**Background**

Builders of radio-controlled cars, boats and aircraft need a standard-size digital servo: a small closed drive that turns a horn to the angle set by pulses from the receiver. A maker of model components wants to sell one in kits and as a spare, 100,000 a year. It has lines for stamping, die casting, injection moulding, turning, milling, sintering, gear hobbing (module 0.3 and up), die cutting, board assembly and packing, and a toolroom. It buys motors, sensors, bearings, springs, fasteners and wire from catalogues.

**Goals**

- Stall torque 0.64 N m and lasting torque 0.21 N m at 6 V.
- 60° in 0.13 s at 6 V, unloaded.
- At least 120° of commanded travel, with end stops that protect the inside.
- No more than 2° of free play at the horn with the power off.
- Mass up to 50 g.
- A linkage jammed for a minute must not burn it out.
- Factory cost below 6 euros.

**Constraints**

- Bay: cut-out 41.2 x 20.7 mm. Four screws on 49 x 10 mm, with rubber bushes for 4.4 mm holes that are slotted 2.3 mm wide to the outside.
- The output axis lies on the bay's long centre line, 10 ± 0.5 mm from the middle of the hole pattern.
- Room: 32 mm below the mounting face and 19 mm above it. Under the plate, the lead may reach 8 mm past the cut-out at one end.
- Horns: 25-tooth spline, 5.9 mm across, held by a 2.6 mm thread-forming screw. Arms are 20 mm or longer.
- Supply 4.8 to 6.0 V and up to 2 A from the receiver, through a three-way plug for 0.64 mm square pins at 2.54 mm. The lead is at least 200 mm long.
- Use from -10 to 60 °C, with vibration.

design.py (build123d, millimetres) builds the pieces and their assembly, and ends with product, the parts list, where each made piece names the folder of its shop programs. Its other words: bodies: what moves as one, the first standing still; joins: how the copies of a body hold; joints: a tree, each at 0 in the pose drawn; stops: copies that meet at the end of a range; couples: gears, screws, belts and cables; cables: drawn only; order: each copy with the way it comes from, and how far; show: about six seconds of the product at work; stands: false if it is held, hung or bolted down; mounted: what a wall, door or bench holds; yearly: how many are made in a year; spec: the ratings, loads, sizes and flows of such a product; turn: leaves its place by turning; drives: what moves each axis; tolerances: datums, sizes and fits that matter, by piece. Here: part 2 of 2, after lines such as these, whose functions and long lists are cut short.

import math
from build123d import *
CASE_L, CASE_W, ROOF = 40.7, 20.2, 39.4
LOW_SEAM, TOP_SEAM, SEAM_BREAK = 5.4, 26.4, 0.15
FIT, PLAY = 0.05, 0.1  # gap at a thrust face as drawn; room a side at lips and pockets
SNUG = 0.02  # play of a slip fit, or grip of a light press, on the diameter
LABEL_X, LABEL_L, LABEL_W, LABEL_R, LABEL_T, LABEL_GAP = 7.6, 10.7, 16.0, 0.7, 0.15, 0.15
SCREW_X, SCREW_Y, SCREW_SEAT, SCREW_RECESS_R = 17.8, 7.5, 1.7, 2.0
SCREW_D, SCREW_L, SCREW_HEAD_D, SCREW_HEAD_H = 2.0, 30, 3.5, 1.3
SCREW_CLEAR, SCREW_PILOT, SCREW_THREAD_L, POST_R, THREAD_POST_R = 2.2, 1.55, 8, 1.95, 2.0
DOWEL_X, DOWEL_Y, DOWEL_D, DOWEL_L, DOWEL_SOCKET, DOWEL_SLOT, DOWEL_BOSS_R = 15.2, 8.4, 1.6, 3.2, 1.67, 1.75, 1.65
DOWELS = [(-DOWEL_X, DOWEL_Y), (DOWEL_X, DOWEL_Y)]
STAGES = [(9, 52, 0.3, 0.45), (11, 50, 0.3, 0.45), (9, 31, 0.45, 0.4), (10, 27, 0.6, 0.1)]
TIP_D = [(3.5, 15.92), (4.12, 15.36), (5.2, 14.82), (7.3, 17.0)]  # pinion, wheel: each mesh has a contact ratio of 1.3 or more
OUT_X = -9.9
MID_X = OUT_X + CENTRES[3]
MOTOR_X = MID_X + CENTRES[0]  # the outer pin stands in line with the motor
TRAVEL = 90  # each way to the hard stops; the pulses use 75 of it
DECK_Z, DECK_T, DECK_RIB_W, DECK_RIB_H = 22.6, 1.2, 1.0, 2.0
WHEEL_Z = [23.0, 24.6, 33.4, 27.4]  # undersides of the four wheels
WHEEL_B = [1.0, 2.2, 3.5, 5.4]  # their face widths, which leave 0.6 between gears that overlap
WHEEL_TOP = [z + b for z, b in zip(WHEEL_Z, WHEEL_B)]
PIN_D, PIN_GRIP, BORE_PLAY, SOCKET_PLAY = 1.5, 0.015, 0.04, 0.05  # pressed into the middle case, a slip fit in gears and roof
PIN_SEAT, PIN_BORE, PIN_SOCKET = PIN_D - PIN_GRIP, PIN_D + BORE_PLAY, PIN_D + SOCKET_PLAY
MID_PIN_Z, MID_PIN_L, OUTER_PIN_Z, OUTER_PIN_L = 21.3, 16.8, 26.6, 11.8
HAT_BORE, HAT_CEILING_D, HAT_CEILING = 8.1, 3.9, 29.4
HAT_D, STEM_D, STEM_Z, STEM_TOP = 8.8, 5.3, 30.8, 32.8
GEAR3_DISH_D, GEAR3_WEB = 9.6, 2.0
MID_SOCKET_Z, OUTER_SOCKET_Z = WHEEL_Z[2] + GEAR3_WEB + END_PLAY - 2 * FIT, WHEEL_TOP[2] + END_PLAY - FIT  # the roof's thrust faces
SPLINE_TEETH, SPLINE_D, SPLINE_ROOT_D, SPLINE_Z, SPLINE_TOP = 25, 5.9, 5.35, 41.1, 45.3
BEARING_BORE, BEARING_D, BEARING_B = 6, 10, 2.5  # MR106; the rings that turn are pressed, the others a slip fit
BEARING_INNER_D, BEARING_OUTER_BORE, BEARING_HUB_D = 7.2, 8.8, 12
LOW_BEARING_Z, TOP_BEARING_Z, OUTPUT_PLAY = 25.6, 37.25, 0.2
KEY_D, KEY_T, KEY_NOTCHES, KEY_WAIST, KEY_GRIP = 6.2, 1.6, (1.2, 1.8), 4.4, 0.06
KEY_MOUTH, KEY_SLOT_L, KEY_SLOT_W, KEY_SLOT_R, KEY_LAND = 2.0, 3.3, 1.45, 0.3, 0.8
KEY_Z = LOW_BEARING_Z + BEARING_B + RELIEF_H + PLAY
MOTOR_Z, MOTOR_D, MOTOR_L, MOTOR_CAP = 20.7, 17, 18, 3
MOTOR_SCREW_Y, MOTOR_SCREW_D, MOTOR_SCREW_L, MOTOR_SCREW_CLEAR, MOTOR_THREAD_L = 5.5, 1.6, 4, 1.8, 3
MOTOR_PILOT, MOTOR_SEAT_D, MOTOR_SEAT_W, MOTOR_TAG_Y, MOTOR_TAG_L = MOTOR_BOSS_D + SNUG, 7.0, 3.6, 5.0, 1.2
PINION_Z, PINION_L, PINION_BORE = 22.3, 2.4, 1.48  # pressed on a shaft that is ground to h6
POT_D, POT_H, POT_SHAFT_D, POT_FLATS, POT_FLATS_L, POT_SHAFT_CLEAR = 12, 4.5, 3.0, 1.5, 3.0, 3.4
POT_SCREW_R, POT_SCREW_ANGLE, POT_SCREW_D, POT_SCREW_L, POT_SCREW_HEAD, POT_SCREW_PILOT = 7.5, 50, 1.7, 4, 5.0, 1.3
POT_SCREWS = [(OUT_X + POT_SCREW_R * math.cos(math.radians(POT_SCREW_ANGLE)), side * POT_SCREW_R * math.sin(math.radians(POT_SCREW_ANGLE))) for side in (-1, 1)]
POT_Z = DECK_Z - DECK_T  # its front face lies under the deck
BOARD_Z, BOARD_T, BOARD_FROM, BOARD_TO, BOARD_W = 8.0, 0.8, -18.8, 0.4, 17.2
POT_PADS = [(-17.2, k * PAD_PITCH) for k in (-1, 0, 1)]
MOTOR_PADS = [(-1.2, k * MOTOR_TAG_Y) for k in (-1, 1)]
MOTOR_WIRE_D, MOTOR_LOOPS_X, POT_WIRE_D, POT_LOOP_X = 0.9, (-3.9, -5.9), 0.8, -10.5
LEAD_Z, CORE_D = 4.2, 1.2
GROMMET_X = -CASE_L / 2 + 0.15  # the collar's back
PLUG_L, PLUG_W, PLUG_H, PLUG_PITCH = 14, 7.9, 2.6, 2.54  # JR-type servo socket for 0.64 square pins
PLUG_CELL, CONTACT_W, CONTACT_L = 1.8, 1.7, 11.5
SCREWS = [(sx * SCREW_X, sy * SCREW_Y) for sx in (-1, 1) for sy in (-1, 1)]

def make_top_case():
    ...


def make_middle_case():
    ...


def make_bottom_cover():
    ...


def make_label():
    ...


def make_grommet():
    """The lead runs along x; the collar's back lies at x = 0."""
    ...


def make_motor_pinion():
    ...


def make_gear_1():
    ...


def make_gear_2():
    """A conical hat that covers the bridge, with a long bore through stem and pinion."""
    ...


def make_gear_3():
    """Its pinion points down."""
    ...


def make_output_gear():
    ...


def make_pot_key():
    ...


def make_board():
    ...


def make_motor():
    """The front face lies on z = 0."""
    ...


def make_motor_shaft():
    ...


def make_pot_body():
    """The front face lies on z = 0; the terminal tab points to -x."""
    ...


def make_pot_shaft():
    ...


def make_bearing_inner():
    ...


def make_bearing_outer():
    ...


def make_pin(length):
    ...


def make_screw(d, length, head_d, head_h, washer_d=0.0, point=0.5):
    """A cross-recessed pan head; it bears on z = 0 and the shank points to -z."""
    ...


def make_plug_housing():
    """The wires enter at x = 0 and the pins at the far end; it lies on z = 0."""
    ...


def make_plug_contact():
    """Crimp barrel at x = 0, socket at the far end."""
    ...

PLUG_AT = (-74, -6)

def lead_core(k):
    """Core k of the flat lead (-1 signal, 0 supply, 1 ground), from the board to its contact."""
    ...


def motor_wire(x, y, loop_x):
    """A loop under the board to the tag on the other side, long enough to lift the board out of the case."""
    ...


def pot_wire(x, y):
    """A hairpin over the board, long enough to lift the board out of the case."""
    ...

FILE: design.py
if __name__ == "__main__":
    inner_ring, outer_ring, contact = make_bearing_inner(), make_bearing_outer(), make_plug_contact()
    case_screw = make_screw(SCREW_D, SCREW_L, SCREW_HEAD_D, SCREW_HEAD_H)
    motor_screw = make_screw(MOTOR_SCREW_D, MOTOR_SCREW_L, 3.2, 1.3, point=0.2)
    pot_screw = make_screw(POT_SCREW_D, POT_SCREW_L, 3.0, 1.3, POT_SCREW_HEAD)
    assembly = Compound(children=[
        Location((0, 0, 0)) * make_middle_case(),  # Middle case-1
        Location((0, 0, 0)) * make_top_case(),  # Top case-1
        Location((0, 0, 0)) * make_bottom_cover(),  # Bottom cover-1
        *[Location((x, y, SCREW_SEAT), (180, 0, 0)) * case_screw for x, y in SCREWS],  # Case screw
        Location((LABEL_X, 0, ROOF - LABEL_T)) * make_label(),  # Label-1
        Location((GROMMET_X, 0, LEAD_Z)) * make_grommet(),  # Grommet-1
        Location((MOTOR_X, 0, MOTOR_Z)) * make_motor(),  # Motor-1
        Location((MOTOR_X, 0, MOTOR_Z)) * make_motor_shaft(),  # Motor shaft-1
        *[Location((MOTOR_X, side * MOTOR_SCREW_Y, DECK_Z)) * motor_screw for side in (-1, 1)],  # Motor screw, thread lock
        Location((MOTOR_X, 0, PINION_Z), (0, 0, 180)) * make_motor_pinion(),  # Motor pinion-1
        Location((MID_X, 0, MID_PIN_Z)) * make_pin(MID_PIN_L),  # Middle pin-1
        Location((MOTOR_X, 0, OUTER_PIN_Z)) * make_pin(OUTER_PIN_L),  # Outer pin-1
        Location((MID_X, 0, WHEEL_Z[0])) * make_gear_1(),  # First gear-1
        Location((MOTOR_X, 0, WHEEL_Z[1])) * make_gear_2(),  # Second gear-1
        Location((MID_X, 0, WHEEL_Z[3])) * make_gear_3(),  # Third gear-1
        Location((OUT_X, 0, LOW_BEARING_Z)) * make_output_gear(),  # Output gear-1
        *[Location((OUT_X, 0, z)) * inner_ring for z in (LOW_BEARING_Z, TOP_BEARING_Z)],  # Bearing inner ring
        *[Location((OUT_X, 0, z)) * outer_ring for z in (LOW_BEARING_Z, TOP_BEARING_Z)],  # Bearing outer ring
        Location((OUT_X, 0, KEY_Z)) * make_pot_key(),  # Potentiometer key-1
        Location((OUT_X, 0, POT_Z)) * make_pot_body(),  # Potentiometer-1
        Location((OUT_X, 0, POT_Z)) * make_pot_shaft(),  # Potentiometer shaft-1
        *[Location((x, y, POT_Z - POT_H), (180, 0, 0)) * pot_screw for x, y in POT_SCREWS],  # Potentiometer screw
        Location((0, 0, BOARD_Z)) * make_board(),  # Control board-1
        Location((*PLUG_AT, 0)) * make_plug_housing(),  # Plug housing-1
        *[Location((PLUG_AT[0] + PLUG_L - 1 - CONTACT_L, PLUG_AT[1] + k * PLUG_PITCH, PLUG_H / 2)) * contact for k in (-1, 0, 1)],  # Plug contact
    ])

MOTOR = "brushed DC motor 17 x 18, 6 V, 19000 rpm, stall 0.0033 N m at 1.6 A"
POT = "servo potentiometer 12 mm, 5k linear, 220 deg, flatted shaft 3"
BEARING = "ball bearing MR106, open, 6 x 10 x 2.5"
PLUG = "servo plug, JR type, 3 crimp sockets at 2.54 mm, 3 A"
BLACK = "#232426 plastic"
# Seats and bores are formed by ground core pins, corrected after the first shots; the gears' teeth run true to them within 0.03
SEAT_BAND, RING_BAND, AXIS_ZONE, HEIGHT_BAND = [-0.01, 0.01], [-0.015, 0.015], 0.04, 0.04  # in the cases, where they set the meshes
BORE_BAND, HUB_BAND, JOURNAL_ZONE, GEAR_HEIGHT_BAND, SLOT_BAND = [-0.032, 0.032], [-0.046, 0.046], 0.1, 0.06, 0.04  # slip fits, gears and key


def hinge(name, moves, x, z, **more):
    return {"name": name, "type": "hinge", "on": "case", "moves": moves, "at": [x, 0, z], "axis": [0, 0, 1], **more}


def put(copies, way, travel):
    return {"put": copies, "from": [0, 0, way], "travel": travel}


def fit(at, d, band, position=None):
    """A round feature whose size, and place, are held closer than the general tolerance."""
    return {"at": at, "d": d, "size": band, **({"position": position} if position else {})}


def height(at, band=HEIGHT_BAND):
    return {"at": at, "place": band}


product = {
    "name": "Standard digital hobby servo",
    "yearly": 100000,
    "pieces": {
        "Top case": {"folder": "top_case", "material": "PA6-GF30", "finish": BLACK},
        "Middle case": {"folder": "middle_case", "material": "PA6-GF30", "finish": BLACK},
        "Bottom cover": {"folder": "bottom_cover", "material": "PA6-GF30", "finish": BLACK},
        "Output gear": {"folder": "output_gear", "material": "PA6-GF30", "finish": "black plastic"},
        "Third gear": {"folder": "third_gear", "material": "PBT-GF30", "finish": "white plastic"},
        "Second gear": {"folder": "second_gear", "material": "PA6-GF30", "finish": "#ece8da plastic"},
        "First gear": {"folder": "first_gear", "material": "acetal (POM)", "finish": "white plastic"},
        "Motor pinion": {"folder": "motor_pinion", "material": "brass C360", "finish": "brass"},
        "Potentiometer key": {"folder": "potentiometer_key", "material": "acetal (POM)", "finish": "white plastic"},
        "Grommet": {"folder": "grommet", "material": "TPE", "finish": "black rubber"},
        "Label": {"folder": "label", "material": "PET", "finish": "#f2a04a plastic"},
        "Control board": {"folder": "control_board", "material": "FR4", "finish": "green plastic"},
        "Motor": {"bought": MOTOR, "material": "steel", "finish": "zinc steel", "grams": 16.5,
                  "threads": [{"male": False, "d": MOTOR_SCREW_D, "pitch": 0.35, "from": [0, y, 0], "to": [0, y, -MOTOR_THREAD_L]} for y in (-MOTOR_SCREW_Y, MOTOR_SCREW_Y)]},
        "Motor shaft": {"bought": MOTOR, "material": "steel", "finish": "steel", "grams": 0.3},
        "Potentiometer": {"bought": POT, "material": "bakelite", "finish": "#2f6b4f plastic", "grams": 1.2},
        "Potentiometer shaft": {"bought": POT, "material": "brass", "finish": "nickel", "grams": 0.6},
        "Bearing inner ring": {"bought": BEARING, "material": "bearing steel", "finish": "steel", "grams": 0.2},
        "Bearing outer ring": {"bought": BEARING, "material": "bearing steel", "finish": "steel", "grams": 0.35},
        "Middle pin": {"bought": f"needle roller {PIN_D} x {MID_PIN_L}, flat ends, hardened and ground", "material": "hardened steel, 60 HRC", "finish": "ground steel", "grams": 0.23},
        "Outer pin": {"bought": f"needle roller {PIN_D} x {OUTER_PIN_L}, flat ends, hardened and ground", "material": "hardened steel, 60 HRC", "finish": "ground steel", "grams": 0.16},
        "Case screw": {"bought": "thread-forming screw 2 x 30, pan head 3.5, cross recess, nickel-plated", "material": "steel", "finish": "nickel", "grams": 0.7,
                       "threads": [{"male": True, "d": SCREW_D, "pitch": -0.6, "from": [0, 0, SCREW_THREAD_L - SCREW_L], "to": [0, 0, -SCREW_L]}]},
        "Motor screw, thread lock": {"bought": "ISO7045 M1.6x4"},
        "Potentiometer screw": {"bought": "thread-forming screw 1.7 x 4, washer head, cross recess, nickel-plated", "material": "steel", "finish": "nickel", "grams": 0.15,
                                "threads": [{"male": True, "d": POT_SCREW_D, "pitch": -0.6, "from": [0, 0, 0], "to": [0, 0, -POT_SCREW_L]}]},
        "Plug housing": {"bought": PLUG, "material": "PA6", "finish": "black plastic", "grams": 0.2},
        "Plug contact": {"bought": PLUG, "material": "phosphor bronze", "finish": "gold", "grams": 0.08},
    },
    "bodies": {
        "case": ["Middle case-1"],
        "output": ["Output gear-1", "Potentiometer key-1", "Potentiometer shaft-1", "Bearing outer ring-1", "Bearing inner ring-2"],
        "third gear": ["Third gear-1"],
        "second gear": ["Second gear-1"],
        "first gear": ["First gear-1"],
        "rotor": ["Motor shaft-1", "Motor pinion-1"],
    },
    "joins": [
        ["Motor pinion-1", "Motor shaft-1", "press"],
        ["Middle pin-1", "Middle case-1", "press"],
        ["Outer pin-1", "Middle case-1", "press"],
        ["Bearing outer ring-1", "Output gear-1", "press"],
        ["Bearing inner ring-2", "Output gear-1", "press"],
        ["Potentiometer key-1", "Output gear-1", "press"],
        ["Potentiometer key-1", "Potentiometer shaft-1", "press"],
        ["Label-1", "Top case-1", "glue"],
    ],
    "joints": [
        hinge("output", "output", OUT_X, TOP_BEARING_Z, range=[-TRAVEL, TRAVEL]),
        hinge("third gear", "third gear", MID_X, WHEEL_Z[2]),
        hinge("second gear", "second gear", MOTOR_X, STEM_TOP),
        hinge("first gear", "first gear", MID_X, WHEEL_TOP[0]),
        hinge("rotor", "rotor", MOTOR_X, MOTOR_Z),
    ],
    "stops": [{"joint": "output", "at": end, "between": ["Output gear-1", "Top case-1"]} for end in (-TRAVEL, TRAVEL)],
    "couples": [
        {"follows": "third gear", "drive": "output", "ratio": -STAGES[3][1] / STAGES[3][0], "between": ["Third gear-1", "Output gear-1"]},
        {"follows": "second gear", "drive": "third gear", "ratio": -STAGES[2][1] / STAGES[2][0], "between": ["Second gear-1", "Third gear-1"]},
        {"follows": "first gear", "drive": "second gear", "ratio": -STAGES[1][1] / STAGES[1][0], "between": ["First gear-1", "Second gear-1"]},
        {"follows": "rotor", "drive": "first gear", "ratio": -STAGES[0][1] / STAGES[0][0], "between": ["Motor pinion-1", "First gear-1"]},
    ],
    # 0.0033 N m x 244 x 0.8 = 0.64 N m at stall, a third of it for good; 0.13 s for 60 degrees at 6 V
    "drives": [{"joint": "output", "by": ["Motor-1", "Motor shaft-1"], "rated": 0.21, "peak": 0.64, "speed": 461, "brake": False}],
    # Rails: 4.8 to 6 V, 2 A, from the receiver by the plug and the red and brown cores to J1; 3.3 V, 10 mA, from U2 on the board.
    # Pulse input: orange core, J1, controller U1. Motor, 1.6 A at stall: H-bridge Q1 to Q4 (5 A), two wires from M1.
    # Lock protection: when the output has stood blocked for 2 s, U1 cuts the drive to a quarter (0.4 A, 0.6 W) until it moves again.
    # Potentiometer: 3.3 V, wiper and ground by three wires from RV1 to U1's converter. There is no brake, fan or stop button.
    "cables": [
        *[{"d": CORE_D, "finish": f"{colour} plastic", "through": lead_core(k)} for k, colour in ((-1, "#f58a22"), (0, "#d0202e"), (1, "#6b4034"))],
        *[{"d": MOTOR_WIRE_D, "finish": f"{colour} plastic", "through": motor_wire(*pad, x)} for pad, x, colour in zip(MOTOR_PADS, MOTOR_LOOPS_X, ("red", "black"))],
        *[{"d": POT_WIRE_D, "finish": f"{colour} plastic", "through": pot_wire(*pad)} for pad, colour in zip(POT_PADS, ("red", "white", "black"))],
    ],
    "order": [
        {"put": ["Middle case-1"]},
        {"group": "motor", "steps": [{"put": ["Motor-1", "Motor shaft-1"]}, put(["Motor pinion-1"], 1, 6)]},
        put(["@motor"], -1, 25),
        put(["Motor screw, thread lock-1", "Motor screw, thread lock-2"], 1, 12),
        put(["Potentiometer-1", "Potentiometer shaft-1"], -1, 30),  # its three wires are soldered on beforehand, and its shaft is set to mid travel
        put(["Potentiometer screw-1", "Potentiometer screw-2"], -1, 22),
        # The first gear's rim is tucked under the bridge, and the gear is laid flat
        {"put": ["First gear-1"], "turn": {"at": [MID_X + TIP_D[0][1] / 2, 0, WHEEL_TOP[0]], "axis": [0, 1, 0], "angle": 20}, "path": [[-0.55, 0, 0.2], [0, 0, 14]]},
        put(["Middle pin-1", "Outer pin-1"], 1, 16),
        put(["Second gear-1"], 1, 14),
        {"group": "output", "steps": [{"put": ["Output gear-1"]}, put(["Potentiometer key-1"], -1, 10), put(["Bearing outer ring-1", "Bearing inner ring-1"], -1, 6)]},
        put(["@output"], 1, 14),
        put(["Third gear-1"], 1, 20),
        put(["Bearing inner ring-2", "Bearing outer ring-2"], 1, 10),
        put(["Top case-1"], 1, 25),
        # The eight wires are soldered to the board outside the case; the grommet is then slid up the lead to the rim
        put(["Control board-1"], -1, 14),
        put(["Grommet-1"], -1, 6),
        put(["Bottom cover-1"], -1, 10),
        put([f"Case screw-{k}" for k in (1, 2, 3, 4)], -1, 34),
        put(["Label-1"], 1, 8),
        # The contacts are crimped to the lead one by one and then latched into the housing
        put(["Plug housing-1", "Plug contact-1", "Plug contact-2", "Plug contact-3"], 1, 6),
    ],
    "show": [{"move": {"output": 75}, "seconds": 1.2}, {"move": {"output": -75}, "seconds": 2}, {"move": {"output": 45}, "seconds": 1.6}, {"move": {"output": 0}, "seconds": 1.2}],
    # All that sets a mesh, a bearing or the end play is held closer than the general tolerance
    "tolerances": {
        "Middle case": {"datums": [[SCREW_X + 1.5, -SCREW_Y, TOP_SEAM], *[[x, y + DOWEL_SOCKET / 2, TOP_SEAM - 1] for x, y in DOWELS]],
                        "features": [fit([*DOWELS[0], TOP_SEAM - 1], DOWEL_SOCKET, BORE_BAND),
                                     fit([MID_X, 0, MID_PIN_Z + 1], PIN_SEAT, SEAT_BAND, AXIS_ZONE),
                                     fit([MOTOR_X, 0, OUTER_PIN_Z + 1], PIN_SEAT, SEAT_BAND, AXIS_ZONE),
                                     fit([MOTOR_X, 0, MOTOR_Z + 1], MOTOR_PILOT, RING_BAND, AXIS_ZONE),
                                     fit([OUT_X, 0, LOW_BEARING_Z + 1], BEARING_BORE - SNUG, RING_BAND, AXIS_ZONE),
                                     height([MID_X + PIN_D, 0, WHEEL_Z[0] - FIT]), height([MOTOR_X + PIN_D * 0.8, 0, HAT_CEILING - FIT]),
                                     height([OUT_X - BEARING_BORE / 2 - 0.2, 0, LOW_BEARING_Z])]},
        "Top case": {"datums": [[SCREW_X + 1.5, -SCREW_Y, TOP_SEAM], *[[x, y + DOWEL_D / 2, TOP_SEAM - 1] for x, y in DOWELS]],
                     "features": [*[fit([x, y, TOP_SEAM - 1], DOWEL_D, BORE_BAND) for x, y in DOWELS],
                                  fit([MID_X, 0, MID_SOCKET_Z + 1], PIN_SOCKET, BORE_BAND, AXIS_ZONE),
                                  fit([MOTOR_X, 0, OUTER_SOCKET_Z + 1], PIN_SOCKET, BORE_BAND, AXIS_ZONE),
                                  fit([OUT_X, 0, TOP_BEARING_Z + 1], BEARING_D + SNUG, RING_BAND, AXIS_ZONE),
                                  height([MID_X + PIN_D, 0, MID_SOCKET_Z]), height([MOTOR_X + PIN_D * 0.8, 0, OUTER_SOCKET_Z]),
                                  height([OUT_X + BEARING_OUTER_BORE / 2, 0, TOP_BEARING_Z + BEARING_B + OUTPUT_PLAY])]},
        "Motor pinion": {"features": [fit([0, 0, PINION_L / 2], PINION_BORE, [0, 0.006])]},
        "First gear": {"features": [fit([0, 0, WHEEL_B[0]], PIN_BORE, BORE_BAND), height([PIN_D * 0.7, 0, WHEEL_Z[3] - FIT - WHEEL_Z[0]], GEAR_HEIGHT_BAND)]},
        "Second gear": {"features": [fit([0, 0, STEM_TOP - WHEEL_Z[1]], PIN_BORE, BORE_BAND), height([PIN_D * 0.8, 0, WHEEL_TOP[2] - WHEEL_Z[1]], GEAR_HEIGHT_BAND)]},
        "Third gear": {"features": [fit([0, 0, WHEEL_B[3]], PIN_BORE, BORE_BAND), height([PIN_D, 0, WHEEL_Z[2] + GEAR3_WEB - WHEEL_Z[3]], GEAR_HEIGHT_BAND)]},
        "Output gear": {"features": [fit([0, 0, 1], BEARING_D - SNUG, HUB_BAND),
                                     fit([0, 0, TOP_BEARING_Z + 1 - LOW_BEARING_Z], BEARING_BORE + SNUG, HUB_BAND, JOURNAL_ZONE),
                                     fit([0, 0, KEY_Z + 1 - LOW_BEARING_Z], KEY_D - KEY_GRIP, HUB_BAND),
                                     height([0, BEARING_BORE / 2 + 0.2, TOP_BEARING_Z - LOW_BEARING_Z], GEAR_HEIGHT_BAND)]},
        "Potentiometer key": {"features": [fit([0, 0, KEY_T / 2], KEY_D, HUB_BAND), *[height([side * KEY_SLOT_W / 2, 0, KEY_T - KEY_LAND / 2], SLOT_BAND) for side in (-1, 1)]]},
    },
    "stands": False,
    "mounted": ["Top case-1"],  # by its two flanges
    "spec": {"grams": 42, "volts": 6, "size": [None, None, SPLINE_TOP], "loads": [{"joint": "output", "newton_metres": 0.64}],
             "use": "vehicle", "celsius": [-10, 60]},
}
